A university robotics laboratory surveys ground for lost or spilled gamma sources and wants people kept away from them. It needs a four-wheeled, skid-steered outdoor robot that drives over grass, gravel and snow, finds the direction of a source, and measures the dose rate with a second probe. An operator follows by camera and radio. The first robots go straight into field trials, so students must be able to open and repair them with hand tools.

The laboratory supplies the instruments. The direction finder's detector has a 2 inch crystal. It is 229 mm long and 58 mm across, with a 64 mm base and an 80 mm flange 45 mm above its lower end. The second probe is 60 mm across and 220 mm long. The camera is 30 mm square. Existing chargers fix the supply at 36 V.

This is a mid-priced research machine: sound function matters more than the last saving, but one grant must pay for a year's robots. The maker is a small machining and prototyping workshop. It can't pay for moulds or dies, and one fitter assembles each robot.

| Need | Target or limit |
|---|---|
| Volume | 3 a year |
| Length, width, height | at most 1,100 x 700 x 600 mm, for doors and a van |
| Mass | at most 70 kg |
| Ground clearance | at least 120 mm |
| Top speed | at least 12 km/h |
| Running time | 2 h at a mean 400 W |
| Slope, climbed and parked on without power | 1 in 3 |
| Stop from full speed, also after loss of power | within 4 m |
| Full look round by the direction finder | within 4 s |
| Caesium-137 rays reaching its detector from other level directions | at most 10 % |
| Sideways push on the stop button | 100 N from any side |
| Weather | IP54, -10 to 35 °C |

---

**What the ground asks of each wheel**

I size everything at the 70 kg limit, or 687 N.

- Slope: 687 x sin 18.4° = 217 N. On a tyre of 210 mm radius that is 217 x 0.21 / 4 = 11.4 N m a wheel.
- Turning on the spot: the tyres scrub sideways. With friction of 0.7, wheelbase 510 and track 528, a wheel needs at most 172 x 0.7 x 510/528 x 0.21 = 24 N m, for a few seconds.
- Worst blow: the whole weight on one wheel, sliding sideways. That is 687 N down and 481 N across.

**Where the motors go**

| Option | Result |
|---|---|
| Geared motors in the chassis | About 200 x 70 mm each. Two of them and a 280 mm battery need 680 mm of a 608 mm bay, and they don't fit beside or above the battery. |
| Direct-drive motors in the hubs | No gears or chains, and the chassis stays free. The motors are heavy and must be sealed. Chosen. |

Each hub motor gives 13 N m rated, 30 N m peak and 190 rpm, which is 15 km/h. On firm ground the slope lies within the rating and the turn within the peak. A thermistor in the winding limits long turning.

The rotor's magnets run 0.67 mm from the stator, so both hub covers centre on spigots in the milled rim. The stator sits on a carrier bolted to a fixed axle. At the beam's face the axle is 20 mm across with a 9 mm bore, and the worst blow bends it with 481 x 0.21 + 687 x 0.054 = 138 N m. That gives 138,000 / 753 = 183 MPa. The nut's preload adds about 60 MPa, and quenched and tempered 42CrMo4 of this size yields at about 650 MPa.

Two flats take the motor's reaction. At 30 N m the mean pressure on their loaded halves is about 160 MPa, and about twice that at the edges. Aluminium would yield there, so a plate of wear steel holds them.

**Stopping without power**

The motors do the service braking. For parking and emergencies each hub has a spring-applied 26 N m brake with two discs. The slope needs 217 x 0.21 = 45.6 N m, and on rough ground two diagonally opposite wheels may have to hold the robot alone. With a tenth in hand that takes 1.1 x 45.6 / 2 = 25 N m a brake.

A flat brake with one disc, 110 mm across, gives only 12 N m. With one wheel lifted, three of those give 36 N m and the robot rolls away, and driving downhill, only 48 / 0.21 - 217 = 12 N are left to stop it. A second disc doubles the torque of the same springs, and 10 mm more diameter gives the rest. The brake is then 25 mm deep instead of 19, so the outer hub cover is 6 mm deeper than the inner one.

From 15 km/h the brakes could pull with 4 x 26 / 0.21 = 495 N, but braking takes weight off the rear tyres, and they slide. The robot's weight lies about 235 mm up and 40 mm ahead of the middle, so on level ground the rear pair still carries 290 - 341 x 235/510 = 133 N. The front brakes give 248 N and the rear tyres 0.7 x 133 = 93 N, together 341 N. With about 10 kg added for the wheels' spin, the robot stops in 80 x 4.17² / (2 x 341) = 2.0 m, plus the brakes' closing time.

Down a firm 1 in 3 slope the same sum gives 333 N, of which 333 - 217 = 116 N are left. From 15 km/h the robot then needs 6.0 m, and each front brake takes 124 x 6.0 = 744 J, more than the 500 J it is made for. Such slopes must therefore be driven down at 10 km/h at most, from which it stops in 2.7 m.

If the batteries are full, braking current has nowhere to go. Above 43.5 V each beam switches in a 3.9 ohm resistor, which takes 43.5² / 3.9 = 485 W for a short time.

**Two dry beams and one tube**

A pivot between the sides would keep all four wheels loaded, but it needs sealed bearings and leads that twist. At this speed I accept a rigid frame and soft tyres.

Each side is a 120 mm square tube with a 4 mm wall. Its 112 mm bore is just filled across: 25 mm for the axle's end, 20 mm clear, 60 mm of battery and 7 mm spare. A 90 mm tube joins the beams. Standing on two diagonally opposite wheels twists it with 343 x 0.255 = 88 N m, only 1.6 MPa. Its size serves the leads, which pass through 72 mm flange bores.

**Looking round with a detector that stands still**

| Option | Result |
|---|---|
| Turn the robot | Works the motors above their rating for every reading |
| Turn detector and shield together | The detector's lead needs a slip ring |
| Turn only a slotted shield | The lead stays still. Chosen. |

The shield has 19 mm of lead in a 2 mm steel shell. It passes exp(-(1.25 x 1.9 + 0.58 x 0.2)) = 8 % of caesium-137's rays. It turns on two thin bearings round a fixed sleeve.

A stepper drives it by toothed belt at 126 to 24. The lead's inertia is about 0.01 kg m², so reaching 20 rpm in 0.2 s takes 0.11 N m. The drive gives 2 N m rated and 4 N m peak, which leaves 3.9 N m at the peak for cold grease and ice; their drag at -10 °C is still to be measured.

**Pieces for a shop without moulds**

| Pieces | Material | Process and what it asks |
|---|---|---|
| Beams | 6063-T6 | sawn tube, milled holes |
| Rims | 6061-T6 | milled; windows with round corners |
| Hub covers, carriers, sleeve, shield cup | 6061-T6 | turned, then drilled or milled; seats on one axis |
| Axles | 42CrMo4 | turned, milled, bearing seats ground |
| Cross tube and flanges | 6061-T6 | welded, then faced |
| Axle blocks, end frames, controller plates | 6061-T6 | milled |
| Deck | 6061-T6 | laser-cut, tapped |
| End plates, hatches, trays, clamps | 5052-H32 | laser-cut, some bent |
| Shield | S235 and lead | turned shell, lead poured in |
| Posts; box and camera housing | PETG; ASA | printed |
| Gaskets | closed-cell foam | laser-cut |

Tyres, motors, brakes, bearings, batteries, computer and radio are bought. The laboratory supplies detectors and camera.

**The stop button above the tyres**

The button stands on a printed post. A 100 N push acts 102 mm above the 25 mm neck and gives 10,200 / 1,534 = 6.7 MPa there. The button stands 45 mm behind the post, so a push from left or right also twists the neck, with 4,500 / 3,068 = 1.5 MPa. Below it the post thickens to a 34 x 44 mm foot. The stop loop cuts all five drives and closes the brakes, while the computer stays on.

**Leads and water**

Phase, sensor and brake leads leave each hub through the axle's bore, in an 8 mm sleeve. Each ends at a controller on the beam's outer wall, which carries its heat away. O-rings seal hub covers, axle blocks and tube flanges, and a lip seal runs where each axle enters its hub. Foam seals hatches and end plates, and a membrane vent lets the joined beams breathe.

**Building and opening it**

1. Bolt the beams to the tube and fit controllers and axle blocks.
2. Build the wheels on the bench, push them in and tighten the axle nuts from the beams' ends.
3. Fit the front frames and slide the loaded battery trays in from the rear.
4. Fit the posts and the detector head on its deck.
5. Plug the leads, close hatches and ends, and fit tubes and tyres last.

The hatches' screws lie behind the tyres. They have hexagon heads, so a ring spanner reaches them from the side without taking a wheel off.

**Check against the brief**

| Target | Verdict |
|---|---|
| 3 a year, no moulds or dies | met |
| Size | met: 930 x 620 x 492 mm |
| Mass 70 kg | 58 kg is the design figure; the pieces may add up to about 64 kg; to be summed piece by piece before release, and weighed |
| Clearance 120 mm | met between the wheels: 136 mm under the detector's lead, 146 mm under the beams' screws |
| Speed 12 km/h | met: 15 km/h |
| 2 h at 400 W | met at room temperature: 2 x 36 x 14 / 400 = 2.5 h; at -10 °C the packs must keep 80 % of their charge, to be checked with their maker and tested |
| Slope 1 in 3 | holding met by the sum, also with a wheel lifted: two brakes give 52 N m, and 70 kg need 45.6 N m; the brakes' real torque is to be tested; climbing within rating on firm ground, motor heat to be tested; the drag of grass, gravel and snow must still be worked out, and so must the grip on snow, where the slope needs 0.33 |
| Stop in 4 m | 2.0 m on firm, level ground, plus closing time; on snow not yet worked out; not met from full speed down a 1 in 3 slope, which takes 6.0 m: the control needs a 10 km/h limit there, and the laboratory must be asked if that will do; to be tested |
| Look round in 4 s | met: 3 s a turn, 3.2 s with starting and stopping |
| 10 % of rays | 8 % straight through the wall; scatter to be tested, and as it can lift the full count past 10 %, only the 662 keV peak may be counted |
| 100 N on the button | 6.7 MPa in bending; printed layers to be tested |
| IP54, -10 to 35 °C | to be tested |
| Mid price | not costed; the cost of three robots must be set against the grant |
| Repair with hand tools | met for hatches, ends, trays and tyres, by screws, nuts and levers; open for the hubs: bearings and stators need a press, for which a hand puller must be designed, and leads drawn from an axle need new plugs |

Trade-offs I accept:

- On rough ground one wheel can lift.
- Turning on firm ground exceeds the motors' continuous rating.
- With full batteries, a long 1 in 3 descent is held to 2 x 150 W / 217 N = 1.4 m/s.
- The lead ends 12.5 mm above the shield's foot, so sources almost underneath are poorly screened.

design.py (build123d, millimetres) builds the pieces and their assembly, and ends with product, the parts list, where each made piece names the folder of its shop programs. Its other words: bodies: what moves as one, the first standing still; joins: how the copies of a body hold; joints: a tree, each at 0 in the pose drawn; couples: gears, screws, belts and cables; rolls: how it runs on the floor; cables: drawn only; order: each copy with the way it comes from, and how far; show: about six seconds of the product at work; along: threaded on before the wire is fixed; yearly: how many are made in a year; spec: the ratings, loads, sizes and flows of such a product; drives: what moves each axis; tolerances: datums, sizes and fits that matter, by piece. Part 1 of 4:

FILE: design.py
"""Four-wheeled, skid-steered outdoor robot with hub motors and a turning gamma direction finder."""
import math

from build123d import *


UP = (Align.CENTER, Align.CENTER, Align.MIN)
DOWN = (Align.CENTER, Align.CENTER, Align.MAX)
SIDES = (-1, 1)  # left, right
ENDS = (-1, 1)  # front, rear
CORNERS = [(side, end) for side in SIDES for end in ENDS]

# ---------------------------------------------------------------- screws and holes
CLEAR = {3: 3.4, 4: 4.5, 5: 5.5, 6: 6.6}  # ISO 273, medium
PITCH = {3: 0.5, 4: 0.7, 5: 0.8, 6: 1.0}
CAP_HEAD = {3: (5.5, 2.5), 4: (7, 3), 5: (8.5, 4), 6: (10, 5)}  # ISO 4762: head, key
BUTTON_HEAD = {4: (7.6, 2.2, 2.5), 5: (9.5, 2.75, 3), 6: (10.5, 3.3, 4)}  # ISO 7380: head, height, key
HEX_HEAD = {4: (7, 2.8)}  # ISO 4017: flats, height
LOCK_NUT = {4: (7, 3.2, 5)}  # ISO 10511: flats, hexagon, height
INSERT_L = {3: 6, 4: 8}
FACE_GROOVE = {1.5: (2, 1.15), 2: (2.7, 1.5)}  # for an O-ring's cord: width, depth
BONDED_SEAL, BONDED_SEAL_T = {4: (4.1, 7.2), 5: (5.7, 9)}, 1  # bore and outside
SINK_D = 9  # ISO 10642 M4
RIVET_NUT_D, RIVET_NUT_HEAD, RIVET_NUT_L, RIVET_NUT_THREAD = 7, 9, 18, (7, 16.5)  # M5, countersunk, closed end; thread from and to
LEAD = 0.5  # lead-in chamfers

# ---------------------------------------------------------------- chassis
TYRE_R = 210
AXLE_Z = TYRE_R
TRACK = 528
WHEELBASE = 510
MID_Y = 325
BEAM = 120
BEAM_WALL = 4
BEAM_L = 640
BEAM_R = 2
BEAM_GAP = 180
BEAM_X = (BEAM_GAP + BEAM) / 2
BEAM_IN = BEAM - 2 * BEAM_WALL

PLATE_T = 4
PLATE_HOLES = [(x, y) for x in (-48, 48) for y in (-51.5, 51.5)]
GASKET_T, GASKET_SET = 2, 1.35  # foam, free and squeezed
FRAME_T, FRAME_R = 16, 2  # set flush with the milled end of the beam
FRAME_W, FRAME_H = BEAM_IN - 1.6, BEAM_IN - 0.4  # clears the narrowest extrusion; its screwed faces are milled to the bore as measured
FRAME_BOSS, FRAME_TAP, FRAME_DRILL = 7.5, 10, 13  # the plate seats on four bosses with blind threads
WINDOW_W, WINDOW_H, WINDOW_R = 102, 88, 6
FRAME_SCREW_X = 41
SWITCH_AT, SWITCH_HOLE = (0, 18), 22.3  # 22 mm control unit
CHARGE_AT, CHARGE_HOLE = (0, -24), 16.2
VENT_AT, VENT_HOLE = (-34, 0), 12.2
HATCH_L, HATCH_H, HATCH_R = 132, 96, 30  # in the outer wall, over the controllers' plugs and the flange's screws
HATCH_PITCH, HATCH_EDGE = (128, 94), 10
HATCH_HOLES = [(a * HATCH_PITCH[0] / 2, b * HATCH_PITCH[1] / 2) for a in SIDES for b in SIDES]

TUBE_D, TUBE_WALL = 90, 5
TUBE_END_D, TUBE_END_L = 89, 10.5  # turned to fit the flange
FLANGE_D, FLANGE_T, FLANGE_BORE = 119, 12, 72
COLLAR_D, COLLAR_L, SOCKET_L = 94, 6, 10
FLANGE_PILOT, FLANGE_PILOT_L = 80, 5
FLANGE_PCD, FLANGE_ANGLES = 104, (18, 54)  # screws, in degrees above and below the level
DOWEL_D, DOWEL_L, DOWEL_DEPTH, DOWEL_PLAY = 4, 10, 7, 0.1  # on top of the screws' circle; it keeps the beams parallel
FLANGE_RING, FLANGE_CORD = 112, 1.5  # O-ring, outside the screws
TUBE_L = BEAM_GAP - 2 * (FLANGE_T + COLLAR_L - SOCKET_L)

BLOCK, BLOCK_T, BLOCK_R, BLOCK_PILOT, BLOCK_PITCH, BLOCK_BORE = 78, 15, 8, 36, 40, 20
BLOCK_RINGS = [(66, 2, BLOCK_T), (24, 1.5, BLOCK_T + BEAM_WALL)]  # O-rings round the screws and under the spacer: bore, cord, face
TORQUE_L, TORQUE_W, TORQUE_T, TORQUE_PITCH, TORQUE_PLAY = 70, 30, 5, 54, 0.3  # flush in a slot of the block, so that a crowfoot swings freely on the nut
TORQUE_TAP, TORQUE_DRILL = 6.2, 7.5  # blind, to keep the water out
GROMMET_HOLE = 12
GROMMETS, THICK_LEAD = [(30, 163), (247, 229), (420, 250), (445, 250)], 5  # y and z on the left inner wall: box, stepper driver, aerial, stop button

# ---------------------------------------------------------------- wheel; z runs outward from its middle plane
TYRE_ROWS, KNOB_H, KNOB_L = 60, 5, 10
CASING_W, CASING_T = 58, 2.5
KNOB_ROWS = [((2, 11), (21, 31)), ((6, 15), (24, 32))]  # the two rows in turn: middle and shoulder knob, from and to across
BEAD_R = 152.5  # ETRTO 305
RIM_R, RIM_HALF, RIM_LIP = 158, 19, 2.5
WELL_R, WELL_HALF = 137, 11.5
WELL_EDGE, LIP_EDGE, TAPE_T = 0.7, 1.2, 0.5  # chamfers and rim tape, which spare tube and tyre
WEB_R, WEB_HALF = 137, 16
SPOKES, SPOKE_W, OPENING_R, OPENING_CORNER = 5, 26, 133, 5.5
VALVE_ANGLE, VALVE_HOLE, VALVE_SINK = 180, 8.5, 10
VALVE_R, VALVE_TIP = 121.5, 26  # midway in a window and clear of the rim, for a pump's chuck
HUB_R, HUB_HALF, HUB_OUT, HUB_FACE_R, HUB_EDGE, HUB_BLEND = 110, 40, 46, 95, 22, 5  # the outer cover is deeper, for the brake's two discs
COVER_PCR, COVER_CBORE, COVER_SEAT, COVER_TAP = 103.5, 9.5, 22, 12
JACK_SPOT, JACK_SEAT = 6, 25  # M4 jacking holes, which lift a cover against the magnets' pull
COVER_WALL, COVER_ROOM_R, COVER_COVE = 3, 93, 4
OUTER_PILOT_R, INNER_PILOT_R, PILOT_END = 97, 96, 11.3
COVER_CORD, COVER_GROOVE = 1.5, (12.8, 14.8, 1.15)  # O-ring; groove from, to and depth
INNER_BOSS_R, OUTER_BOSS_R = 28, 31
HEX, HEX_L, HEX_EDGE, HEX_PLAY = 52, 15.5, 1, 0.3  # on the outer boss; it turns the brake's discs
BEARING_D, BEARING_OD, BEARING_W = 20, 42, 12  # 6004-2RS
BEARING_TIGHT = 0.03  # P7 seats, C3 bearings and retaining compound: the outer rings turn under the load, in aluminium that runs warm
INNER_BEARING_Z, OUTER_BEARING_Z = -31, 23
INNER_BOSS_Z, OUTER_BOSS_Z, SHOULDER_R = 14, OUTER_BEARING_Z - 1, 18
CLIP_GROOVE_D, CLIP_GROOVE_W, CLIP_T = 44.5, 1.85, 1.75  # DIN 472, 42
SEAL_D, SEAL_OD, SEAL_W = 30, 47, 7  # DIN 3760
STACK = 22
RING_R, RING_BORE_R, RING_TIGHT = OUTER_PILOT_R, 92, 0.09
PIN_D, ROTOR_PIN_L, ROTOR_PIN_DEPTH = 4, 14, 2.5  # keys the ring, whose fit eases when hot; it goes in through the valve's hole
STATOR_PIN_L, KEYWAY_DEPTH, KEY_ANGLE = 8, 2, 180  # keys the stator, whose fit eases in frost
MAGNETS, MAGNET_T, MAGNET_ARC = 40, 3, 8.3
SLOTS, STATOR_R, STATOR_BORE_R, YOKE_R, TIP_R, TOOTH_W, SLOT_MOUTH = 36, 88.3, 66, 70.5, 85.5, 5.5, 2.5
COIL_IN, COIL_OUT, COIL_W, COIL_HALF = 71, 84, 11.8, 17
DRUM_IN_R, DRUM_LIP_R, CARRIER_Z, CARRIER_T, CARRIER_TIGHT = 62.5, 68.5, 10, 4, 0.08
CARRIER_HOLES, CARRIER_HOLE_R, CARRIER_HOLE_D = 6, 43, 32
BRAKE_D, BRAKE_BORE, BRAKE_L, BRAKE_RECESS = 120, 64, 25, 1.5  # spring-applied, centred in the carrier's back
BRAKE_PCR, BRAKE_SCREWS, BRAKE_START, BRAKE_TAP = 47, 3, 30, 8
DISC_D, DISC_Z, DISC_T, DISC_GAP = 102, (13, 19), 3.3, 0.1  # drawn released
AXLE_BODY_D, AXLE_NECK_D, AXLE_FLANGE_D, AXLE_FLANGE_T = 26, 25, 48, 6
AXLE_PCR, AXLE_SCREWS, AXLE_MOUTH = 18.5, 6, 11
AXLE_FLATS, AXLE_THREAD, AXLE_PITCH, AXLE_RELIEF, AXLE_BORE = 16.5, 16, 1.5, (13.7, 3), 9
AXLE_SEAT_D = BEARING_D - 0.02  # a slip fit: the load stands still on the inner rings
AXLE_SLOT, AXLE_SLOT_W, AXLE_BORE_END = (-17, 1), 8.5, 1.64  # where the leads leave the bore
SLEEVING_D, SLEEVING_WALL, SLEEVING_OUT, LEAD_Z, LEAD_BEND = 8, 0.4, 19, -3.5, 15  # guards the leads in the axle
WALL_Z = BEAM_X + BEAM / 2 - TRACK / 2  # the beam's outer face
BLOCK_Z = WALL_Z - BEAM_WALL - BLOCK_T
NUT_Z, FLATS_Z = BLOCK_Z, BLOCK_Z + TORQUE_T + 1
AXLE_END, AXLE_TIP = NUT_Z - 10, OUTER_BEARING_Z + BEARING_W
HALL_IN, HALL_W, HALL_R, HALL_ANGLE, HALL_PLUG_X, HALL_SENSOR_R = 21, 34, 69.5, -60, -15, 86.7
HALL_STEP = 240 / MAGNETS  # 120 electrical degrees
BOARD_T = 1.6

# ---------------------------------------------------------------- inside the beams
DRIVER_Y, DRIVER_L, DRIVER_W = 125, 100, 76
DRIVER_HOLES = [(x, y) for x in (-45, 45) for y in (-33, 33)]
SINK_L, SINK_W, SINK_T, SINK_RISE, SINK_BOSS = 104, 100, 5, 3, 8
SINK_HOLES = [(x, y) for x in (-35, 35) for y in (-44, 44)]
PAD_AT, PAD_L, PAD_W, PAD_T = (-12, -13), 30, 40, 1
LAND_Z = SINK_T + SINK_RISE - 0.8 * PAD_T
PHASE_PLUG_Y, BRAKE_PLUG_Y, HALL_PLUG_Y = -13, 3, 17  # toward the wheel
SUPPLY_PLUG_Y, CAN_PLUG_Y, RUN_PLUG_Y = -13, (1.5, 11.5), 21.5  # toward the hatch
PLUG_OUT, PLUG_PINS_X = 10, 38  # how far a mated plug stands beyond the board's edge, and where its pins are
TRAY_X, TRAY_W, TRAY_H, SHEET_T, BEND_R = 131, 64, 20, 1.5, 1.5
TRAY_L = BEAM_L - 2 * FRAME_T - 1
TRAY_Y, TRAY_Z = MID_Y - BEAM_L / 2 + FRAME_T + TRAY_L / 2, AXLE_Z - BEAM_IN / 2  # it stops on the front frame, with its nuts over their holes
WING_W, WING_EDGE, TRAY_SIDES, TRAY_RELIEF = BEAM_IN - 2.4, 3, (42, 133), 2  # flat wings guide it on the walls; the turned-up sides stand between them
BAY_X, BAY_Y, BAY_L, BAY_W, STANDOFF_H, STANDOFF_D, CLINCH_HOLE = 9, 210, 86, 80, 8, 4.2, 5.4
BAY_HOLES = [(x, y) for x in (-36, 36) for y in (-38, 38)]
PACK_L, PACK_W, PACK_H = 280, 60, 69  # on edge, 20 clear of the axles' ends and their leads
STRAP_W, STRAP_LEG, STUD_X, STUD_Y = 48, 20, 14, 155
FOAM_T, FOAM_SET, CUSHION_L = 4, 2.7, 14  # free and squeezed
POWER_PLUGS = {"pack": (-6, -35), "front": (-7, 36), "rear": (9, 36), "dump": (20, 24),
               "aux": (-20, -10), "stop": (-20, 0), "front run": (-20, 9), "rear run": (-20, 17), "head": (-20, 28)}
DUMP, DUMP_AT, DUMP_PITCH = (30, 120, 14), (165, 560), 100  # the brake resistor's size and place, under the roof, which cools it
RADIO, RADIO_AT, RADIO_PITCH = (40, 70, 28), (-125, 100), 56  # under the left roof
ROOF_TAP = 8
MODULE_EAR = 2

# ---------------------------------------------------------------- deck and detector head
DECK_Z, DECK_T, DECK_W, DECK_FRONT, DECK_REAR = 245, 5, BEAM_GAP - 1, 6, 272
ANGLE, ANGLE_T, ANGLE_L = 25, 3, 180
ANGLE_Y = DECK_FRONT + ANGLE_L / 2
ANGLE_GAUGE, ANGLE_DECK_HOLES, ANGLE_WALL_HOLES = 14, (-75, 0, 75), (-60, 60)
HEAD_Y = 66
SLEEVE_FLANGE_D, SLEEVE_FLANGE_T, SLEEVE_PILOT, SLEEVE_BORE, SLEEVE_SHOULDER_D, SLEEVE_H = 110, 3.5, 72, 65, 80, 72
SLEEVE_PCR, SLEEVE_SCREWS = 50.5, 8
HOLDER_HOLES = [(x, y) for x in (-38, 38) for y in (-30, 30)]
HOLDER_D, HOLDER_GAP, DISTANCE_D = 108, 5, 8
DETECTOR_FLANGE_T, DETECTOR_RING = 3.4, (66, 2)  # an O-ring presses the flange against the deck
HEAD_BEARING_D, HEAD_BEARING_OD, HEAD_BEARING_W, HEAD_BEARING_Z = 75, 95, 10, (268, 300)  # 61815-2RS
HEAD_BEARING_TIGHT = 0.02  # N7 seats
HEAD_CLIP_D, HEAD_CLIP_W, HEAD_CLIP_T, HEAD_CLIP_OD = 72, 2.65, 2.4, 83.6  # circlip without lugs, in the groove of DIN 471, 75
BELT_PITCH, BELT_W, BELT_TEETH, BELT_Z, BELT_PLD, BELT_BACK = 3, 9, 144, 260, 0.38, 0.8  # HTD 3M
RING_TEETH, PINION_TEETH, GROOVE_D, GROOVE_DEPTH, RELIEF_D = 126, 24, 2, 1.28, 3
PULLEY_Z, PULLEY_H, PULLEY_BORE, PULLEY_PILOT_L = 252, 14, 90, 1.9
PULLEY_R = RING_TEETH * BELT_PITCH / (2 * math.pi) - BELT_PLD
PULLEY_SCREWS, PULLEY_PCR, PULLEY_CBORE, PULLEY_CBORE_L = 6, 51.25, 6, 4
CUP_Z, CUP_D, CUP_H, CUP_SHOULDER_D = PULLEY_Z + PULLEY_H, 110, 65, 91
SPIGOT_PLAY, SPIGOT_L, SPIGOT_LEAD = 0.4, 12, (1.75, 3)  # the shield's seat: its land is too short to wedge
SHIELD_D, SHIELD_H, SHIELD_EDGE = 106, 110, 3
SHELL_WALL, SHELL_ROOF, SHIELD_BORE, SHIELD_ROOF = 2, 3, 64, 15  # lead in a steel shell: the wall passes 8 % of caesium-137's rays
SLIT_W, SLIT_L, SLIT_Z = 10, 60, 61
SLIT_R = 1.1  # round corners
LINER_WALL, LINER_H, LINER_GAP = 1.2, 72, 0.05  # keeps snow out of the slit; bonded in with sealant
SHIELD_SCREWS, SHIELD_SCREW_Z = (60, 120), 5  # degrees from +x
DETECTOR_D, DETECTOR_TOP, DETECTOR_BASE_D, DETECTOR_BASE_Z = 58, 424, 64, 195
MOTOR_Y, MOTOR_SLIDE = 90, 2  # behind the shield's axis
MOTOR, MOTOR_L, MOTOR_PILOT, MOTOR_SHAFT = 56.4, 76, 38.1, 8  # NEMA 23
MOTOR_HOLES = [(x, y) for x in (-23.57, 23.57) for y in (-23.57, 23.57)]
PINION_HUB, PINION_FACE, PINION_FLANGE = 7.5, 10.3, 1.2
INDEX_ANGLE, INDEX_R, INDEX_Z, INDEX_HOLES = 45, 68, 270.5, [(8, -5), (8, 5)]
MAGNET_ANGLE, MAGNET_HOLE = 90, (6.1, 3.2)  # the index magnet lies opposite the slit

# ---------------------------------------------------------------- box, posts, camera, second probe
BOX_AT, BOX_L, BOX_W, BOX_H, BOX_R, LID_H, LID_LIP, LID_PROUD = (17, 232), 140, 80, 49, 4, 18, 6, 2
BOX_WALL, BOX_FLOOR, BOX_POST = 2.5, 3, 10
LID_HOLES = [(x, y) for x in (-64, 64) for y in (-34, 34)]
STEP_DRIVER_X, STEP_DRIVER_PITCH, USB_HUB_X, USB_HUB_PITCH = 20, 76, -37, 54
BOX_HOLES = [(STEP_DRIVER_X + s * STEP_DRIVER_PITCH / 2, 0) for s in SIDES] + [(USB_HUB_X, s * USB_HUB_PITCH / 2) for s in SIDES]
PORT_X, PORT_W, PORT_L = -58, 12, 40  # cable way through floor and deck
PORT_SEAL_T, PORT_LAND, PORT_GRIP, BOX_RISE = 3, 9, 0.4, 2  # the box stands on spacers in a sheet of foam
BOX_Z = DECK_Z + BOX_RISE
PORT_LEADS = [(-15, 5), (-5, 4), (5, 4), (15, 5)]  # y and diameter
BOX_PORTS, BOX_PORT_D, THIN_LEAD = [(48, -1, 10), (28, 1, 36), (14, 1, 36)], 8, 2.5  # x, wall and z of the grommets
LID_SEAT, LID_BOSS = 9.5, 6.5  # the lid seats on four bosses
POST_D, POST_TOP, FLARE_D, FLARE_H, FLARE_RIM = 25, 391, 46, 20, 3
SADDLE_T, SADDLE_ARC, SADDLE_SCREW = 8, 80, 40
SADDLE_SLEEVE, SADDLE_SEAT, SADDLE_WASHER = 7, 6, 15
SADDLE_FOOT = TUBE_D / 2 - 0.3  # each sleeve stands on a rivet nut that is sunk in the tube
CAMERA_X, CAMERA_YAW, CAMERA_SADDLE = 14, -24, (-15, 15)
HOUSING_W, HOUSING_H, HOUSING_FRONT, HOUSING_REAR, HOUSING_FLOOR = 48, 42, -22, 42, 9
HOUSING_HOLES = [(-11, 6), (11, 6)]
CAMERA, CAMERA_L, LENS_D, LENS_L, CAMERA_SCREW, VIDEO_Z = 30, 16, 37, 9, (-14, 30), 12
PROBE_POST_X, PROBE_SADDLE, PROBE_SADDLE_SCREW = 64, (-24, 12), -10
PROBE_X, PROBE_D, PROBE_BASE_D, PROBE_TOP_D, PROBE_STEPS = 119, 60, 56, 52, (52, 173, 220)
PROBE_HOLE, PROBE_NECK, SEAT_T = 14, 10, 2
CLAMP_T, CLAMP_WALL, CLAMP_W, CLAMP_SLIT, CLAMP_LUG = 9, 4.5, 30, 2, (18, 12)
CLAMP_HOLES = [(8, -9), (8, 9)]
STOP_POST_X, STOP_SADDLE, SHELF_T, SHELF_RIB = -48, (-20, 20), 9, (8, 70, 40)  # behind the shield; it holds stop button and aerial above the tyres
STOP_FOOT_W, STOP_FOOT_L, STOP_FOOT_BLEND = 34, 44, 3  # that post thickens toward its saddle, to take a blow on the button from any side
STATION_Y, STATION, STATION_BASE, STATION_H, STATION_WALL = 45, 68, 27, 53, 2.5
STATION_HOLES = [(x, y) for x in (-20, 20) for y in (-27, 27)]
AERIAL_AT, AERIAL_H, AERIAL_FOOT, AERIAL_STUD = (-52, 95), 100, 24, (10, 16)  # from the post's axis


def polar(radius, angle):
    return radius * math.cos(math.radians(angle)), radius * math.sin(math.radians(angle))


def turned(x, y, angle):
    return polar(math.hypot(x, y), math.degrees(math.atan2(y, x)) + angle)


def circle_of(radius, count, start=0):
    return [polar(radius, start + k * 360 / count) for k in range(count)]


def section(points, *blends):
    """Half section of a round piece: (radius, z) corners; each blend is some of them and their radius."""
    with BuildSketch(Plane.XZ) as half:
        Polygon(*points, align=None)
        for rounded, radius in blends:
            fillet([corner for corner in half.vertices() if (round(corner.X, 3), round(corner.Y, 3)) in rounded], radius)
    return half.sketch


def radial(angle, radius, z):
    """A place on a cylinder about z, looking outward."""
    return Plane((*polar(radius, angle), z), x_dir=(0, 0, 1), z_dir=(*polar(1, angle), 0)).location


def ring(bore, outer, height, z=0):
    with BuildPart() as part:
        with BuildSketch(Plane.XY.offset(z)):
            Circle(outer / 2)
            Circle(bore / 2, mode=Mode.SUBTRACT)
        extrude(amount=height)
    return part.part


# ================================================================ standard parts
def screw(head, d, length, key, top, socket):
    with BuildPart() as part:
        revolve(section([(0, -length), (0.39 * d, -length), (d / 2, 0.11 * d - length), *head, (0, top)]), Axis.Z)
        with BuildSketch(Plane.XY.offset(top)):
            RegularPolygon(key / 2, 6, major_radius=False)
        extrude(amount=-socket, mode=Mode.SUBTRACT)
    return part.part


def make_cap_screw(d, length):
    head, key = CAP_HEAD[d]
    return screw([(d / 2, 0), (head / 2, 0), (head / 2, 0.9 * d), (0.45 * head, d)], d, length, key, d, 0.55 * d)


def make_button_screw(d, length):
    head, high, key = BUTTON_HEAD[d]
    dome = [(head / 2, 0.15 * high), (0.44 * head, 0.45 * high), (0.34 * head, 0.78 * high), (0.23 * head, high)]
    return screw([(d / 2, 0), (head / 2, 0), *dome], d, length, key, high, 0.6 * high)


def make_hex_screw(d, length):
    flats, high = HEX_HEAD[d]
    with BuildPart() as part:
        revolve(section([(0, -length), (0.39 * d, -length), (d / 2, 0.11 * d - length), (d / 2, 0), (0, 0)]), Axis.Z)
        with BuildSketch():
            RegularPolygon(flats / 2, 6, major_radius=False)
        extrude(amount=high)
    return part.part


def make_sunk_screw(length):
    return screw([(2, -2.48), (4.48, 0)], 4, length, 2.5, 0, 1.7)


def nut(d, flats, high, collar=0):
    with BuildPart() as part:
        with BuildSketch():
            RegularPolygon(flats / 2, 6, major_radius=False)
        extrude(amount=high)
        if collar:
            Cylinder(0.46 * flats, collar, align=UP)
        Hole(d / 2)
    return part.part


def make_lock_nut(d):
    return nut(d, *LOCK_NUT[d])


def make_insert(d):
    return ring(d, d + 1, INSERT_L[d], -INSERT_L[d])


def make_clinch_nut():
    with BuildPart() as part:
        revolve(section([(2, -0.9), (CLINCH_HOLE / 2, -0.9), (CLINCH_HOLE / 2, 0), (3.95, 0), (3.95, 2), (2, 2)]), Axis.Z)
    return part.part


def make_rivet_nut():
    # its upset collar behind the wall is left off
    r, head, (start, stop) = RIVET_NUT_D / 2, RIVET_NUT_HEAD / 2, RIVET_NUT_THREAD
    with BuildPart() as part:
        revolve(section([(2.75, 0), (head, 0), (r, r - head), (r, -RIVET_NUT_L), (0, -RIVET_NUT_L), (0, -stop), (2.5, -stop), (2.5, -start), (2.75, -start)]), Axis.Z)
    return part.part


def make_pin(d, length):
    with BuildPart() as part:
        Cylinder(d / 2, length, align=UP)
    return part.part


def make_o_ring(bore, cord):
    with BuildPart() as part:
        Torus((bore + cord) / 2, cord / 2)
    return part.part


def make_circlip(inner, outer, thick, lug_r):
    with BuildPart() as part:
        with BuildSketch():
            Circle(outer / 2)
            Circle(inner / 2, mode=Mode.SUBTRACT)
            with Locations((-6, -lug_r), (6, -lug_r)):
                Circle(2.7)
                Circle(1.25, mode=Mode.SUBTRACT)
            Rectangle(6, outer, align=(Align.CENTER, Align.MAX), mode=Mode.SUBTRACT)
        extrude(amount=thick)
    return part.part


def make_plain_circlip():
    """Of constant section; a blade lifts it by the slant of its ends."""
    with BuildPart() as part:
        with BuildSketch():
            Circle(HEAD_CLIP_OD / 2)
            Circle(HEAD_CLIP_D / 2, mode=Mode.SUBTRACT)
            Polygon((-1.5, -HEAD_CLIP_OD / 2), (1.5, -HEAD_CLIP_OD / 2), (6, 1 - HEAD_CLIP_D / 2), (-6, 1 - HEAD_CLIP_D / 2), align=None, mode=Mode.SUBTRACT)
        extrude(amount=HEAD_CLIP_T)
    return part.part


def make_bearing_outer(bore, land, outer, width):
    """The outer ring with its two seals, which stand back from the faces."""
    with BuildPart() as part:
        revolve(section([(bore / 2, 0.5), (land / 2, 0.5), (land / 2, 0), (outer / 2 - 0.4, 0), (outer / 2, 0.4), (outer / 2, width - 0.4),
                         (outer / 2 - 0.4, width), (land / 2, width), (land / 2, width - 0.5), (bore / 2, width - 0.5)]), Axis.Z)
    return part.part


def make_shaft_seal():
    r, out = SEAL_D / 2, SEAL_OD / 2
    with BuildPart() as part:
        revolve(section([(out - 0.6, 0), (out, 0.7), (out, 6.3), (out - 0.6, SEAL_W), (out - 2.4, SEAL_W), (out - 2.4, 2), (r + 2.1, 2), (r + 2.5, 5.6),
                         (r + 1.6, 6.6), (r, 5), (r + 1.4, 2), (r, 0.7), (r, 0.3), (r + 1.5, 0)]), Axis.Z)
    return part.part


def make_grommet(hole, wall, cable):
    """Its membrane is drawn stretched round the cable."""
    r, bore = hole / 2, cable / 2
    with BuildPart() as part:
        revolve(section([(bore, 2), (r + 1, 2), (r + 2, 0), (r, 0), (r, -wall), (r + 1, -wall), (r - 0.2, -wall - 2), (bore, -wall - 2)]), Axis.Z)
    return part.part


def make_bonded_seal(d):
    return ring(*BONDED_SEAL[d], BONDED_SEAL_T)


def make_breather():
    with BuildPart() as vent:
        with BuildSketch():
            RegularPolygon(8.5, 6, major_radius=False)
        extrude(amount=4)
        Cylinder(8, 6.5, align=UP)
        Cylinder(6, 10, align=DOWN)
    return vent.part


# ================================================================ wheel
def casing_outline(inset):
    """The tyre's casing, or the room that lies inset within it."""
    half = RIM_HALF - RIM_LIP
    with BuildSketch(Plane.XZ) as outline:
        with BuildLine():
            foot, crown = (RIM_R + 0.3, half - inset), TYRE_R - KNOB_H - inset
            belly = (TYRE_R - KNOB_H - 24, CASING_W / 2 - inset)
            for s in SIDES:
                Line((BEAD_R, s * foot[1]), (foot[0], s * foot[1]))
                TangentArc((belly[0], s * belly[1]), (foot[0], s * foot[1]), tangent=(-1, 0))
                TangentArc((belly[0], s * belly[1]), (crown, s * 5), tangent=(1, 0))
            Line((crown, -5), (crown, 5))
            Line((BEAD_R, -foot[1]), (BEAD_R, foot[1]))
        make_face()
    return outline.sketch


def knob(start, stop):
    """One tread block between two places across the tyre; its top follows the crown."""
    top = lambda z: TYRE_R - max(abs(z) - 11, 0) ** 2 / 45
    shoulder = abs(stop) > 20
    root = [(TYRE_R - 23, math.copysign(28, stop)), (TYRE_R - 14, math.copysign(20, stop))] if shoulder else [(TYRE_R - 8.5, stop), (TYRE_R - 6.5, start)]
    turn = math.degrees(KNOB_L / TYRE_R)
    with BuildPart() as block:
        revolve(section([(top(start), start), (top(stop), stop), *root]), Axis.Z, turn)
    return block.part.rotate(Axis.Z, -turn / 2)


def make_tyre():
    with BuildPart() as tyre:
        revolve(casing_outline(0), Axis.Z)
        for row, spans in enumerate(KNOB_ROWS):
            blocks = [knob(s * start, s * stop) for start, stop in spans for s in SIDES]
            with PolarLocations(0, TYRE_ROWS // 2, row * 360 / TYRE_ROWS):
                add(blocks)
        revolve(casing_outline(CASING_T), Axis.Z, mode=Mode.SUBTRACT)
    return tyre.part


def make_inner_tube():
    def room(inset):
        with BuildSketch(Plane.XZ) as outline:
            with Locations((TYRE_R - KNOB_H - 24.5, 0)):
                SlotOverall(2 * (25.5 - inset), 2 * (21 - inset), rotation=90)
            with Locations((WELL_R + TAPE_T + inset, 0)):
                Rectangle(30, 2 * (WELL_HALF - 0.1 - inset), align=(Align.MIN, Align.CENTER))
        return outline.sketch

    skin, hollow = room(0), room(1)
    with BuildPart() as tube:
        revolve(skin, Axis.Z)
        revolve(hollow, Axis.Z, mode=Mode.SUBTRACT)
        with Locations(radial(VALVE_ANGLE, VALVE_R - 3.5, 0)):  # the valve, bent outward, with its cap
            Cylinder(4, WELL_R + TAPE_T + 0.6 - (VALVE_R - 3.5), align=UP)
        with Locations(polar(VALVE_R, VALVE_ANGLE)):
            Cylinder(3.2, VALVE_TIP, align=UP)
    return tube.part


def make_rim_tape():
    with BuildPart() as tape:
        with BuildSketch():
            Circle(WELL_R + TAPE_T)
            Circle(WELL_R, mode=Mode.SUBTRACT)
        extrude(amount=WELL_HALF - 0.5, both=True)
        with Locations(radial(VALVE_ANGLE, WELL_R + 1, 0)):
            Hole(VALVE_HOLE / 2, 3)
    return tape.part


def rim_opening():
    """All the windows between the spokes."""
    with BuildSketch() as window:
        Circle(OPENING_R)
        Circle(HUB_R, mode=Mode.SUBTRACT)
        with PolarLocations(0, SPOKES):
            Rectangle(RIM_R, SPOKE_W, align=(Align.MIN, Align.CENTER), mode=Mode.SUBTRACT)
        fillet(window.vertices(), OPENING_CORNER)
    return window.sketch


def make_rim():
    lip = RIM_HALF - RIM_LIP
    half = [(WEB_R, WEB_HALF), (WEB_R, RIM_HALF), (RIM_R - LEAD, RIM_HALF), (RIM_R, RIM_HALF - LEAD), (RIM_R, lip + LIP_EDGE), (RIM_R - LIP_EDGE, lip),
            (BEAD_R, lip), (BEAD_R, WELL_HALF + WELL_EDGE), (BEAD_R - WELL_EDGE, WELL_HALF), (WELL_R, WELL_HALF)]
    bore = [(INNER_PILOT_R + LEAD, -WEB_HALF), (INNER_PILOT_R, LEAD - WEB_HALF), (INNER_PILOT_R, -STACK / 2), (OUTER_PILOT_R, -STACK / 2),
            (OUTER_PILOT_R, WEB_HALF - LEAD), (OUTER_PILOT_R + LEAD, WEB_HALF)]
    windows = rim_opening()
    with BuildPart() as rim:
        revolve(section(bore + half + [(r, -z) for r, z in half[::-1]]), Axis.Z)
        extrude(windows, amount=RIM_HALF, both=True, mode=Mode.SUBTRACT)
        with PolarLocations(COVER_PCR, SPOKES):
            Hole((5 - PITCH[5]) / 2)
            with Locations((0, 0, WEB_HALF - COVER_TAP / 2), (0, 0, COVER_TAP / 2 - WEB_HALF)):
                Cylinder(2.5, COVER_TAP, mode=Mode.SUBTRACT)
        with Locations(radial(VALVE_ANGLE, WELL_R, 0)):
            CounterSinkHole(VALVE_HOLE / 2, VALVE_SINK / 2, 7, 90)
        with Locations(radial(VALVE_ANGLE, HUB_R, 0)):
            Hole(PIN_D / 2, HUB_R - RING_R + 1)
    return rim.part


def cover_outside(pilot_r, half=HUB_HALF):
    """From the spigot's end round to the flat face; z runs away from the rim."""
    start, stop, deep = COVER_GROOVE
    r = pilot_r - 0.02
    return [(r - LEAD, PILOT_END), (r, PILOT_END + LEAD), (r, start), (pilot_r - deep, start), (pilot_r - deep, stop), (r, stop), (r, WEB_HALF),
            (HUB_R, WEB_HALF), (HUB_R, HUB_EDGE), (HUB_FACE_R, half)]


def cover_floor(boss_r, half=HUB_HALF):
    return [(boss_r, half - COVER_WALL), (COVER_ROOM_R, half - COVER_WALL)]


def cover_room(boss_r, boss_z, half=HUB_HALF):
    return [(BEARING_OD / 2 + LEAD, boss_z), (boss_r, boss_z), *cover_floor(boss_r, half), (COVER_ROOM_R, PILOT_END)]


def inner_cover_outline():
    seat, groove, stop = (BEARING_OD - BEARING_TIGHT) / 2, -INNER_BEARING_Z - BEARING_W, -INNER_BEARING_Z
    bore = [(SEAL_OD / 2 + LEAD, HUB_HALF), (SEAL_OD / 2, HUB_HALF - LEAD), (SEAL_OD / 2, HUB_HALF - SEAL_W - 0.3), (SHOULDER_R, HUB_HALF - SEAL_W - 0.3),
            (SHOULDER_R, stop), (seat, stop), (seat, groove), (CLIP_GROOVE_D / 2, groove), (CLIP_GROOVE_D / 2, groove - CLIP_GROOVE_W),
            (seat, groove - CLIP_GROOVE_W), (seat, INNER_BOSS_Z + LEAD)]
    return cover_outside(INNER_PILOT_R) + bore + cover_room(INNER_BOSS_R, INNER_BOSS_Z)


def outer_cover_outline():
    seat, floor = (BEARING_OD - BEARING_TIGHT) / 2, HUB_OUT - COVER_WALL
    bore = [(0, HUB_OUT), (0, floor), (SHOULDER_R, floor), (SHOULDER_R, AXLE_TIP), (seat, AXLE_TIP), (seat, OUTER_BOSS_Z + LEAD)]
    return cover_outside(OUTER_PILOT_R, HUB_OUT) + bore + cover_room(OUTER_BOSS_R, OUTER_BOSS_Z, HUB_OUT)


def hub_cover(outline, boss_r, half=HUB_HALF):
    with BuildPart() as cover:
        revolve(section(outline, (cover_floor(boss_r, half), COVER_COVE), ([(HUB_FACE_R, half)], HUB_BLEND)), Axis.Z)
        with Locations((0, 0, half)):
            with PolarLocations(COVER_PCR, SPOKES):
                CounterBoreHole(CLEAR[5] / 2, COVER_CBORE / 2, half - COVER_SEAT)
            with PolarLocations(COVER_PCR, SPOKES, 180 / SPOKES):
                CounterBoreHole(2, JACK_SPOT / 2, half - JACK_SEAT)
    return cover.part


def make_inner_cover():
    return hub_cover(inner_cover_outline(), INNER_BOSS_R)


def make_outer_cover():
    blank = hub_cover(outer_cover_outline(), OUTER_BOSS_R, HUB_OUT)
    with BuildPart() as cover:
        add(blank)
        with BuildSketch(Plane.XY.offset(OUTER_BOSS_Z)):
            Circle(OUTER_BOSS_R + 1)
            RegularPolygon(HEX / 2, 6, major_radius=False, mode=Mode.SUBTRACT)
        extrude(amount=HEX_L, mode=Mode.SUBTRACT)
        chamfer(cover.edges().filter_by(GeomType.LINE).filter_by(Plane.XY).filter_by_position(Axis.Z, OUTER_BOSS_Z - 0.1, OUTER_BOSS_Z + 0.1), HEX_EDGE)
    return cover.part


def rotor_outline():
    seat = RING_R + RING_TIGHT / 2
    half = [(RING_BORE_R, STACK / 2), (seat - 0.3, STACK / 2), (seat, STACK / 2 - 0.6)]
    return half + [(r, -z) for r, z in half[::-1]]


def make_rotor_ring():
    with BuildPart() as rotor:
        revolve(section(rotor_outline()), Axis.Z)
        with Locations(radial(VALVE_ANGLE, RING_R, 0)):
            Hole(PIN_D / 2 + 0.05, ROTOR_PIN_DEPTH)
    return rotor.part


def make_magnet_set():
    outer = RING_BORE_R - 0.03  # bond line
    with BuildPart() as magnet:
        revolve(section([(outer - MAGNET_T, -STACK / 2), (outer, -STACK / 2), (outer, STACK / 2), (outer - MAGNET_T, STACK / 2)]), Axis.Z, MAGNET_ARC)
    with BuildPart() as magnets:
        with PolarLocations(0, MAGNETS):
            add(magnet.part)
    return magnets.part


def make_stator_core():
    with BuildPart() as core:
        with BuildSketch():
            Circle(STATOR_R)
            with PolarLocations(STATOR_R, SLOTS, 180 / SLOTS):
                Rectangle(10, SLOT_MOUTH, mode=Mode.SUBTRACT)
            Circle(TIP_R, mode=Mode.SUBTRACT)
            with PolarLocations((YOKE_R + TIP_R) / 2, SLOTS):
                Rectangle(TIP_R - YOKE_R + 2, TOOTH_W)
            Circle(YOKE_R)
            Circle(STATOR_BORE_R, mode=Mode.SUBTRACT)
            with PolarLocations(STATOR_BORE_R, 1, KEY_ANGLE):
                Rectangle(2 * KEYWAY_DEPTH, PIN_D + 0.05, mode=Mode.SUBTRACT)
        extrude(amount=STACK / 2, both=True)
        with Locations(*[radial(HALL_ANGLE + k * HALL_STEP, STATOR_R, -STACK / 2) for k in (-1, 0, 1)]):  # notches for the Hall sensors
            Box(6, 5.4, 5, mode=Mode.SUBTRACT)
    return core.part


def make_stator_winding():
    with BuildPart() as coil:
        with BuildSketch(Plane.YZ.offset(COIL_IN)):
            RectangleRounded(COIL_W, 2 * COIL_HALF, 4)
            Rectangle(TOOTH_W, STACK, mode=Mode.SUBTRACT)
        extrude(amount=COIL_OUT - COIL_IN)
    with BuildPart() as winding:
        with PolarLocations(0, SLOTS):
            add(coil.part)
    return winding.part


def carrier_outline():
    seat, back, recess = STATOR_BORE_R + CARRIER_TIGHT / 2, CARRIER_Z + CARRIER_T, BRAKE_D / 2 + 0.05
    top = back + BRAKE_RECESS
    return [(DRUM_IN_R, -STACK / 2), (seat - LEAD, -STACK / 2), (seat, 1 - STACK / 2), (seat, STACK / 2), (DRUM_LIP_R, STACK / 2), (DRUM_LIP_R, top),
            (recess + LEAD, top), (recess, top - LEAD), (recess, back), (AXLE_NECK_D / 2, back), (AXLE_NECK_D / 2, CARRIER_Z + LEAD), (AXLE_NECK_D / 2 + LEAD, CARRIER_Z),
            (DRUM_IN_R - 2, CARRIER_Z), (DRUM_IN_R, CARRIER_Z - 2)]


BRAKE_HOLES = circle_of(BRAKE_PCR, BRAKE_SCREWS, BRAKE_START)


def make_stator_carrier():
    with BuildPart() as carrier:
        revolve(section(carrier_outline()), Axis.Z)
        with PolarLocations(CARRIER_HOLE_R, CARRIER_HOLES):
            Hole(CARRIER_HOLE_D / 2)
        with PolarLocations(AXLE_PCR, AXLE_SCREWS):
            Hole(CLEAR[5] / 2)
        with Locations(*BRAKE_HOLES):
            Hole(CLEAR[4] / 2)
        with Locations(radial(KEY_ANGLE, STATOR_BORE_R + 1, 0)):
            Hole(PIN_D / 2, STATOR_PIN_L)
    return carrier.part


def make_brake():
    """Coil with its springs and armature, and a middle and an end plate on three sleeves; z = 0 on its back."""
    with BuildPart() as brake:
        with BuildSketch():
            Circle(BRAKE_D / 2)
            Circle(BRAKE_BORE / 2, mode=Mode.SUBTRACT)
        extrude(amount=BRAKE_L)
        with Locations(*[(0, 0, z) for z in DISC_Z]):
            Cylinder(BRAKE_D / 2 + 1, DISC_T + 2 * DISC_GAP, align=UP, mode=Mode.SUBTRACT)
        with PolarLocations((BRAKE_D + DISC_D) / 4, 3, 90):
            Cylinder(3.5, BRAKE_L, align=UP)
        with Locations(*BRAKE_HOLES):
            Cylinder(2, BRAKE_TAP, align=UP, mode=Mode.SUBTRACT)
    return brake.part


def make_brake_disc():
    with BuildPart() as disc:
        with BuildSketch(*[Plane.XY.offset(z + DISC_GAP) for z in DISC_Z]):  # both discs
            Circle(DISC_D / 2)
            RegularPolygon((HEX + HEX_PLAY) / 2, 6, major_radius=False, mode=Mode.SUBTRACT)
        extrude(amount=DISC_T)
    return disc.part


def axle_outline(stock=0):
    """From the threaded end to the tip; stock is left on the bearing seats for the grinder."""
    seat, neck, flange = AXLE_SEAT_D / 2 + stock, AXLE_NECK_D / 2 - 0.02, CARRIER_Z - AXLE_FLANGE_T
    step, shoulder, lead_in = NUT_Z + 0.5, INNER_BEARING_Z + BEARING_W, LEAD + stock
    return [(AXLE_THREAD / 2 - 1, AXLE_END), (AXLE_THREAD / 2, AXLE_END + 1), (AXLE_THREAD / 2, step - AXLE_RELIEF[1]), (AXLE_RELIEF[0] / 2, step - AXLE_RELIEF[1]),
            (AXLE_RELIEF[0] / 2, step), (seat - lead_in, step), (seat, step + lead_in), (seat, shoulder), (AXLE_BODY_D / 2, shoulder), (AXLE_BODY_D / 2, flange - 1.5),
            (AXLE_BODY_D / 2 + 1.5, flange), (AXLE_FLANGE_D / 2, flange), (AXLE_FLANGE_D / 2, CARRIER_Z), (neck, CARRIER_Z), (neck, OUTER_BOSS_Z - LEAD),
            (neck - LEAD, OUTER_BOSS_Z), (seat, OUTER_BOSS_Z), (seat, AXLE_TIP - lead_in), (seat - lead_in, AXLE_TIP)]


def make_axle():
    """From bar that is sold quenched and tempered; the bore's 60 degree mouth spares the leads."""
    mouth = [(AXLE_BORE / 2, AXLE_END + (AXLE_MOUTH - AXLE_BORE) / 2 * math.sqrt(3)), (AXLE_MOUTH / 2, AXLE_END)]
    with BuildPart() as axle:
        revolve(section([*axle_outline(), (0, AXLE_TIP), (0, AXLE_BORE_END), (AXLE_BORE / 2, 0), *mouth]), Axis.Z)
        with Locations(*[(s * (AXLE_FLATS / 2 + 2), 0, FLATS_Z) for s in SIDES]):  # flats for the torque plate
            Box(4, BEARING_D, FLATS_Z - NUT_Z, align=DOWN, mode=Mode.SUBTRACT)
        with BuildSketch(Plane.YZ):
            with Locations((0, sum(AXLE_SLOT) / 2)):
                SlotOverall(AXLE_SLOT[1] - AXLE_SLOT[0], AXLE_SLOT_W, rotation=90)
        extrude(amount=AXLE_BODY_D, mode=Mode.SUBTRACT)
        with Locations((0, 0, CARRIER_Z)):
            with PolarLocations(AXLE_PCR, AXLE_SCREWS):
                Hole(2.5, AXLE_FLANGE_T)
    return axle.part


def make_lead_sleeving():
    """Up the axle's bore and out of its slot."""
    with BuildPart() as sleeving:
        with BuildLine(Plane.XZ):
            FilletPolyline((0, AXLE_END), (0, LEAD_Z), (SLEEVING_OUT, LEAD_Z), radius=LEAD_BEND)
        with BuildSketch(Plane.XY.offset(AXLE_END)):
            Circle(SLEEVING_D / 2 + SLEEVING_WALL)
            Circle(SLEEVING_D / 2, mode=Mode.SUBTRACT)
        sweep()
    return sleeving.part


def spacer_outline():
    length = INNER_BEARING_Z - WALL_Z
    return [(BEARING_D / 2 + 0.025, 0), (SEAL_D / 2 - 0.3, 0), (SEAL_D / 2, 0.3), (SEAL_D / 2, length - 2), (SEAL_D / 2 - 0.6, length - 0.5), (AXLE_BODY_D / 2, length - 0.5),
            (AXLE_BODY_D / 2, length), (BEARING_D / 2 + 0.025 + LEAD, length), (BEARING_D / 2 + 0.025, length - LEAD)]


def make_axle_spacer():
    with BuildPart() as spacer:
        revolve(section(spacer_outline()), Axis.Z)
    return spacer.part


def make_axle_block():
    with BuildPart() as block:
        with BuildSketch():
            RectangleRounded(BLOCK, BLOCK, BLOCK_R)
        extrude(amount=BLOCK_T)
        Cylinder(BLOCK_PILOT / 2 - 0.03, BLOCK_T + BEAM_WALL, align=UP)
        Hole(BLOCK_BORE / 2)
        chamfer(block.edges().group_by(Axis.Z)[-1], LEAD)
        for bore, cord, face in BLOCK_RINGS:
            wide, deep = FACE_GROOVE[cord]
            with BuildSketch(Plane.XY.offset(face)):
                Circle((bore + cord + wide) / 2)
                Circle((bore + cord - wide) / 2, mode=Mode.SUBTRACT)
            extrude(amount=-deep, mode=Mode.SUBTRACT)
        with GridLocations(BLOCK_PITCH, BLOCK_PITCH, 2, 2):
            Hole(3)
        Box(BLOCK, TORQUE_W + TORQUE_PLAY, TORQUE_T, align=UP, mode=Mode.SUBTRACT)
        with GridLocations(TORQUE_PITCH, 0, 2, 1):
            Cylinder(2, TORQUE_T + TORQUE_TAP, align=UP, mode=Mode.SUBTRACT)
            Cylinder((4 - PITCH[4]) / 2, TORQUE_T + TORQUE_DRILL, align=UP, mode=Mode.SUBTRACT)
    return block.part


def torque_hole():
    with BuildSketch() as hole:
        Circle(BEARING_D / 2 + 0.15)
        Rectangle(AXLE_FLATS + 0.2, 2 * BEARING_D, mode=Mode.INTERSECT)
    return hole.sketch


def make_torque_plate():
    hole = torque_hole()
    with BuildPart() as plate:
        with BuildSketch():
            RectangleRounded(TORQUE_L, TORQUE_W, 6)
            add(hole, mode=Mode.SUBTRACT)
        extrude(amount=TORQUE_T)
        with Locations(*[(s * TORQUE_PITCH / 2, 0, TORQUE_T) for s in SIDES]):
            CounterSinkHole(CLEAR[4] / 2, SINK_D / 2, counter_sink_angle=90)
    return plate.part


# ================================================================ chassis
FLANGE_HOLES = [polar(FLANGE_PCD / 2, half + s * angle) for half in (0, 180) for s in SIDES for angle in FLANGE_ANGLES]
DOWEL_AT = (0, FLANGE_PCD / 2)
RIVET_NUT_PLACES = [(ANGLE_Y + y - MID_Y, DECK_Z - DECK_T - ANGLE_GAUGE - AXLE_Z) for y in ANGLE_WALL_HOLES]


def beam_holes(side):
    """Each wall's holes as (diameter, along the beam, across the wall), measured from the beam's middle."""
    outer = [(BLOCK_PILOT, end * WHEELBASE / 2, 0) for end in ENDS]
    outer += [(CLEAR[6], end * WHEELBASE / 2 + a * BLOCK_PITCH / 2, b * BLOCK_PITCH / 2) for end in ENDS for a in SIDES for b in SIDES]
    outer += [(CLEAR[4], end * DRIVER_Y + x, y) for end in ENDS for x, y in SINK_HOLES]
    outer += [(4, y, z) for y, z in HATCH_HOLES]
    inner = [(FLANGE_PILOT, 0, 0), (DOWEL_D + DOWEL_PLAY, *DOWEL_AT), *[(CLEAR[5], y, z) for y, z in FLANGE_HOLES], *[(RIVET_NUT_D, y, z) for y, z in RIVET_NUT_PLACES]]
    top = [(CLEAR[5], end * (BEAM_L - FRAME_T) / 2, s * FRAME_SCREW_X) for end in ENDS for s in SIDES]
    bottom = top + [(CLEAR[4], TRAY_Y - MID_Y + end * BAY_Y, side * (TRAY_X + BAY_X - BEAM_X)) for end in ENDS]
    top += [(CLEAR[4], DUMP_AT[1] - MID_Y + end * DUMP_PITCH / 2, side * (DUMP_AT[0] - BEAM_X)) for end in ENDS]
    if side < 0:
        inner += [(GROMMET_HOLE, y - MID_Y, z - AXLE_Z) for y, z in GROMMETS]
        top += [(CLEAR[4], RADIO_AT[1] - MID_Y + end * RADIO_PITCH / 2, RADIO_AT[0] + BEAM_X) for end in ENDS]
    else:
        top.append((PROBE_HOLE, 0, PROBE_X - BEAM_X))
    return {"outer": outer, "inner": inner, "top": top, "bottom": bottom}


def beam(side):
    holes, wall = beam_holes(side), (BEAM - BEAM_WALL) / 2
    with BuildPart() as tube:
        with BuildSketch(Plane.XZ):
            RectangleRounded(BEAM, BEAM, BEAM_R)
            Rectangle(BEAM_IN, BEAM_IN, mode=Mode.SUBTRACT)
        extrude(amount=BEAM_L / 2, both=True)
        for name, x in (("outer", side * wall), ("inner", -side * wall)):
            with BuildSketch(Plane.YZ.offset(x)):
                for d, y, z in holes[name]:
                    with Locations((y, z)):
                        Circle(d / 2)
            extrude(amount=BEAM_WALL / 2, both=True, mode=Mode.SUBTRACT)
        for name, z in (("top", wall), ("bottom", -wall)):
            with BuildSketch(Plane.XY.offset(z)):
                for d, y, x in holes[name]:
                    with Locations((x, y)):
                        Circle(d / 2)
            extrude(amount=BEAM_WALL / 2, both=True, mode=Mode.SUBTRACT)
        with BuildSketch(Plane.YZ.offset(side * wall)):
            RectangleRounded(HATCH_L, HATCH_H, HATCH_R)
        extrude(amount=BEAM_WALL / 2, both=True, mode=Mode.SUBTRACT)
        with Locations(*[Location((-side * BEAM / 2, y, z), (0, -side * 90, 0)) for y, z in RIVET_NUT_PLACES]):
            CounterSinkHole(RIVET_NUT_D / 2, RIVET_NUT_HEAD / 2, BEAM_WALL, 90)
    return tube.part


def make_left_beam():
    return beam(-1)


def make_right_beam():
    return beam(1)


def hatch_outline():
    with BuildSketch() as outline:
        RectangleRounded(*[pitch + 2 * HATCH_EDGE for pitch in HATCH_PITCH], HATCH_EDGE)
    return outline.sketch

def make_hatch_cover():
    outline = hatch_outline()
    with BuildPart() as cover:
        extrude(outline, amount=PLATE_T)
        with Locations(*HATCH_HOLES):
            Hole(CLEAR[4] / 2)
    return cover.part


def make_hatch_gasket():
    """Four spacers stand in it, and set how far it is squeezed."""
    outline = hatch_outline()
    with BuildPart() as gasket:
        with BuildSketch():
            add(outline)
            RectangleRounded(HATCH_L, HATCH_H, HATCH_R, mode=Mode.SUBTRACT)
        extrude(amount=PORT_SEAL_T)
        with Locations(*HATCH_HOLES):
            Hole(DISTANCE_D / 2)
    return gasket.part


SADDLE_SCREWS = [(x, s * SADDLE_SCREW) for x in (CAMERA_X, PROBE_POST_X + PROBE_SADDLE_SCREW, STOP_POST_X) for s in SIDES]  # along the tube, degrees from upright


def on_tube(x, angle, radius):
    """A place on the cross tube, measured from its middle and looking outward."""
    return Location((x, 0, 0), (angle, 0, 0)) * Location((0, 0, radius))


def tube_outline():
    """z runs along the tube."""
    bore, seat, end = TUBE_D / 2 - TUBE_WALL, TUBE_END_D / 2, TUBE_L / 2
    half = [(bore, end), (seat - LEAD, end), (seat, end - LEAD), (seat, end - TUBE_END_L), (TUBE_D / 2, end - TUBE_END_L)]
    return half + [(r, -z) for r, z in half[::-1]]


def make_cross_tube():
    with BuildPart() as tube:
        with BuildSketch():
            Polygon(*[(z, r) for r, z in tube_outline()], align=None)
        revolve(axis=Axis.X)
        with Locations(*[on_tube(x, angle, TUBE_D / 2) for x, angle in SADDLE_SCREWS]):
            CounterSinkHole(RIVET_NUT_D / 2, RIVET_NUT_HEAD / 2 + TUBE_D / 2 - SADDLE_FOOT, TUBE_WALL + 1, 90)
    return tube.part


def flange_outline(stock=0):
    """z runs from the beam's wall toward the robot's middle; stock is left on face and pilot until the tube is welded in."""
    pilot, socket, top = FLANGE_PILOT / 2 - 0.04 + stock, TUBE_END_D / 2 + 0.05, FLANGE_T + COLLAR_L
    groove, (wide, deep) = (FLANGE_RING + FLANGE_CORD) / 2, FACE_GROOVE[FLANGE_CORD]
    return [(FLANGE_BORE / 2 + 1, -FLANGE_PILOT_L), (pilot - LEAD, -FLANGE_PILOT_L), (pilot, LEAD - FLANGE_PILOT_L), (pilot, -stock),
            (groove - wide / 2, -stock), (groove - wide / 2, deep), (groove + wide / 2, deep), (groove + wide / 2, -stock), (FLANGE_D / 2, -stock),
            (FLANGE_D / 2, FLANGE_T - LEAD), (FLANGE_D / 2 - LEAD, FLANGE_T), (COLLAR_D / 2, FLANGE_T), (COLLAR_D / 2, top), (socket + LEAD, top), (socket, top - LEAD),
            (socket, top - SOCKET_L), (FLANGE_BORE / 2 + 1, top - SOCKET_L), (FLANGE_BORE / 2, top - SOCKET_L - 1), (FLANGE_BORE / 2, 1 - FLANGE_PILOT_L)]


def make_tube_flange():
    with BuildPart() as flange:
        revolve(section(flange_outline()), Axis.Z)
        with Locations(*FLANGE_HOLES):
            Hole(2.5)
        with Locations(DOWEL_AT):
            Cylinder(DOWEL_D / 2, DOWEL_DEPTH, align=UP, mode=Mode.SUBTRACT)
    return flange.part


def make_end_frame():
    with BuildPart() as frame:
        with BuildSketch():
            RectangleRounded(FRAME_W, FRAME_H, FRAME_R)
            RectangleRounded(WINDOW_W, WINDOW_H, WINDOW_R, mode=Mode.SUBTRACT)
        extrude(amount=-FRAME_T)
        with Locations(*[(x, y, GASKET_SET) for x, y in PLATE_HOLES]):
            Cylinder(FRAME_BOSS / 2, GASKET_SET, align=DOWN)
            Hole(2, FRAME_TAP)
            Hole((4 - PITCH[4]) / 2, FRAME_DRILL)
        with BuildSketch(Plane.XZ):
            with Locations(*[(s * FRAME_SCREW_X, -FRAME_T / 2) for s in SIDES]):
                Circle(2.5)
        extrude(amount=FRAME_H, both=True, mode=Mode.SUBTRACT)
    return frame.part


def make_end_gasket():
    with BuildPart() as gasket:
        with BuildSketch():
            RectangleRounded(BEAM, BEAM, BEAM_R)
            RectangleRounded(WINDOW_W, WINDOW_H, WINDOW_R, mode=Mode.SUBTRACT)
        extrude(amount=GASKET_T)
        with Locations(*PLATE_HOLES):
            Hole(FRAME_BOSS / 2)
    return gasket.part


def end_plate(holes):
    with BuildPart() as plate:
        with BuildSketch():
            RectangleRounded(BEAM, BEAM, BEAM_R)
            for d, x, y in holes:
                with Locations((x, y)):
                    Circle(d / 2, mode=Mode.SUBTRACT)
        extrude(amount=PLATE_T)
        with Locations(*[(x, y, PLATE_T) for x, y in PLATE_HOLES]):
            CounterSinkHole(CLEAR[4] / 2, SINK_D / 2, counter_sink_angle=90)
    return plate.part


def make_front_plate():
    return end_plate([])


def make_left_rear_plate():
    return end_plate([(CHARGE_HOLE, *CHARGE_AT), (SWITCH_HOLE, *SWITCH_AT)])


def make_right_rear_plate():
    return end_plate([(CHARGE_HOLE, *CHARGE_AT), (VENT_HOLE, *VENT_AT)])


# ================================================================ electrics
def bare_board(length, width, holes, pins):
    """pins: diameter, x and y of the holes for the heavy plugs."""
    with BuildPart() as board:
        with BuildSketch():
            RectangleRounded(length, width, 2)
            with Locations(*holes):
                Circle(1.6, mode=Mode.SUBTRACT)
            for d, x, y in pins:
                with Locations((x, y)):
                    Circle(d / 2, mode=Mode.SUBTRACT)
        extrude(amount=BOARD_T)
    return board.part


def make_hall_board():
    """No larger than the stator, so that it passes the magnets."""
    with BuildPart() as board:
        with BuildSketch() as outline:
            with Locations((-HALL_IN, 0)):
                Rectangle(STATOR_R, HALL_W, align=(Align.MIN, Align.CENTER))
            with Locations((-HALL_R, 0)):
                Circle(STATOR_R, mode=Mode.INTERSECT)
            fillet([corner for corner in outline.vertices() if abs(corner.Y) > 1], 2)
        extrude(amount=BOARD_T)
    return board.part


def make_motor_controller():
    pins = [(1.9, -PLUG_PINS_X, PHASE_PLUG_Y + y) for y in (-3.5, 0, 3.5)] + [(1.9, PLUG_PINS_X, SUPPLY_PLUG_Y + y) for y in (-2.5, 2.5)]  # MR30, XT30
    return bare_board(DRIVER_L, DRIVER_W, DRIVER_HOLES, pins)


def make_power_board():
    plugs = (("pack", 4.5, 7.2), ("front", 1.8, 5), ("rear", 1.8, 5))  # XT60, XT30
    pins = [(d, POWER_PLUGS[name][0] + s * pitch / 2, POWER_PLUGS[name][1]) for name, d, pitch in plugs for s in SIDES]
    return bare_board(BAY_W, BAY_L, BAY_HOLES, pins + [(1.8, POWER_PLUGS["dump"][0], POWER_PLUGS["dump"][1] + s * 2.5) for s in SIDES])  # and an XT30 crosswise


def make_controller_plate():
    with BuildPart() as plate:
        with BuildSketch():
            RectangleRounded(SINK_L, SINK_W, 5)
        extrude(amount=SINK_T)
        with Locations(*DRIVER_HOLES):
            Cylinder(SINK_BOSS / 2, SINK_T + SINK_RISE, align=UP)
            Hole(1.5)
        with BuildSketch():  # the land under the transistors squeezes the pad by a fifth
            with Locations(PAD_AT):
                RectangleRounded(PAD_L, PAD_W, 3)
        extrude(amount=LAND_Z)
        with Locations(*SINK_HOLES):
            Hole(2)
    return plate.part


def block(length, width, height, radius=0.8):
    with BuildPart() as part:
        with BuildSketch():
            RectangleRounded(length, width, radius)
        extrude(amount=height)
    return part.part


def make_plug(length, width, height):
    """A board socket with its plug in it; two cut corners key the pair."""
    with BuildPart() as plug:
        Box(length, width, height, align=UP)
        chamfer(plug.edges().filter_by(Axis.Z).group_by(Axis.X)[0], min(length, width) / 5)
    return plug.part


TRAY_HOLES = ([(STANDOFF_D, BAY_X + x, end * BAY_Y + y) for end in ENDS for x, y in BAY_HOLES] + [(CLINCH_HOLE, BAY_X, end * BAY_Y) for end in ENDS]
              + [(4, s * STUD_X, end * STUD_Y) for end in ENDS for s in SIDES])
SIDE_L, SIDE_Y = TRAY_SIDES[1] - TRAY_SIDES[0], sum(TRAY_SIDES) / 2
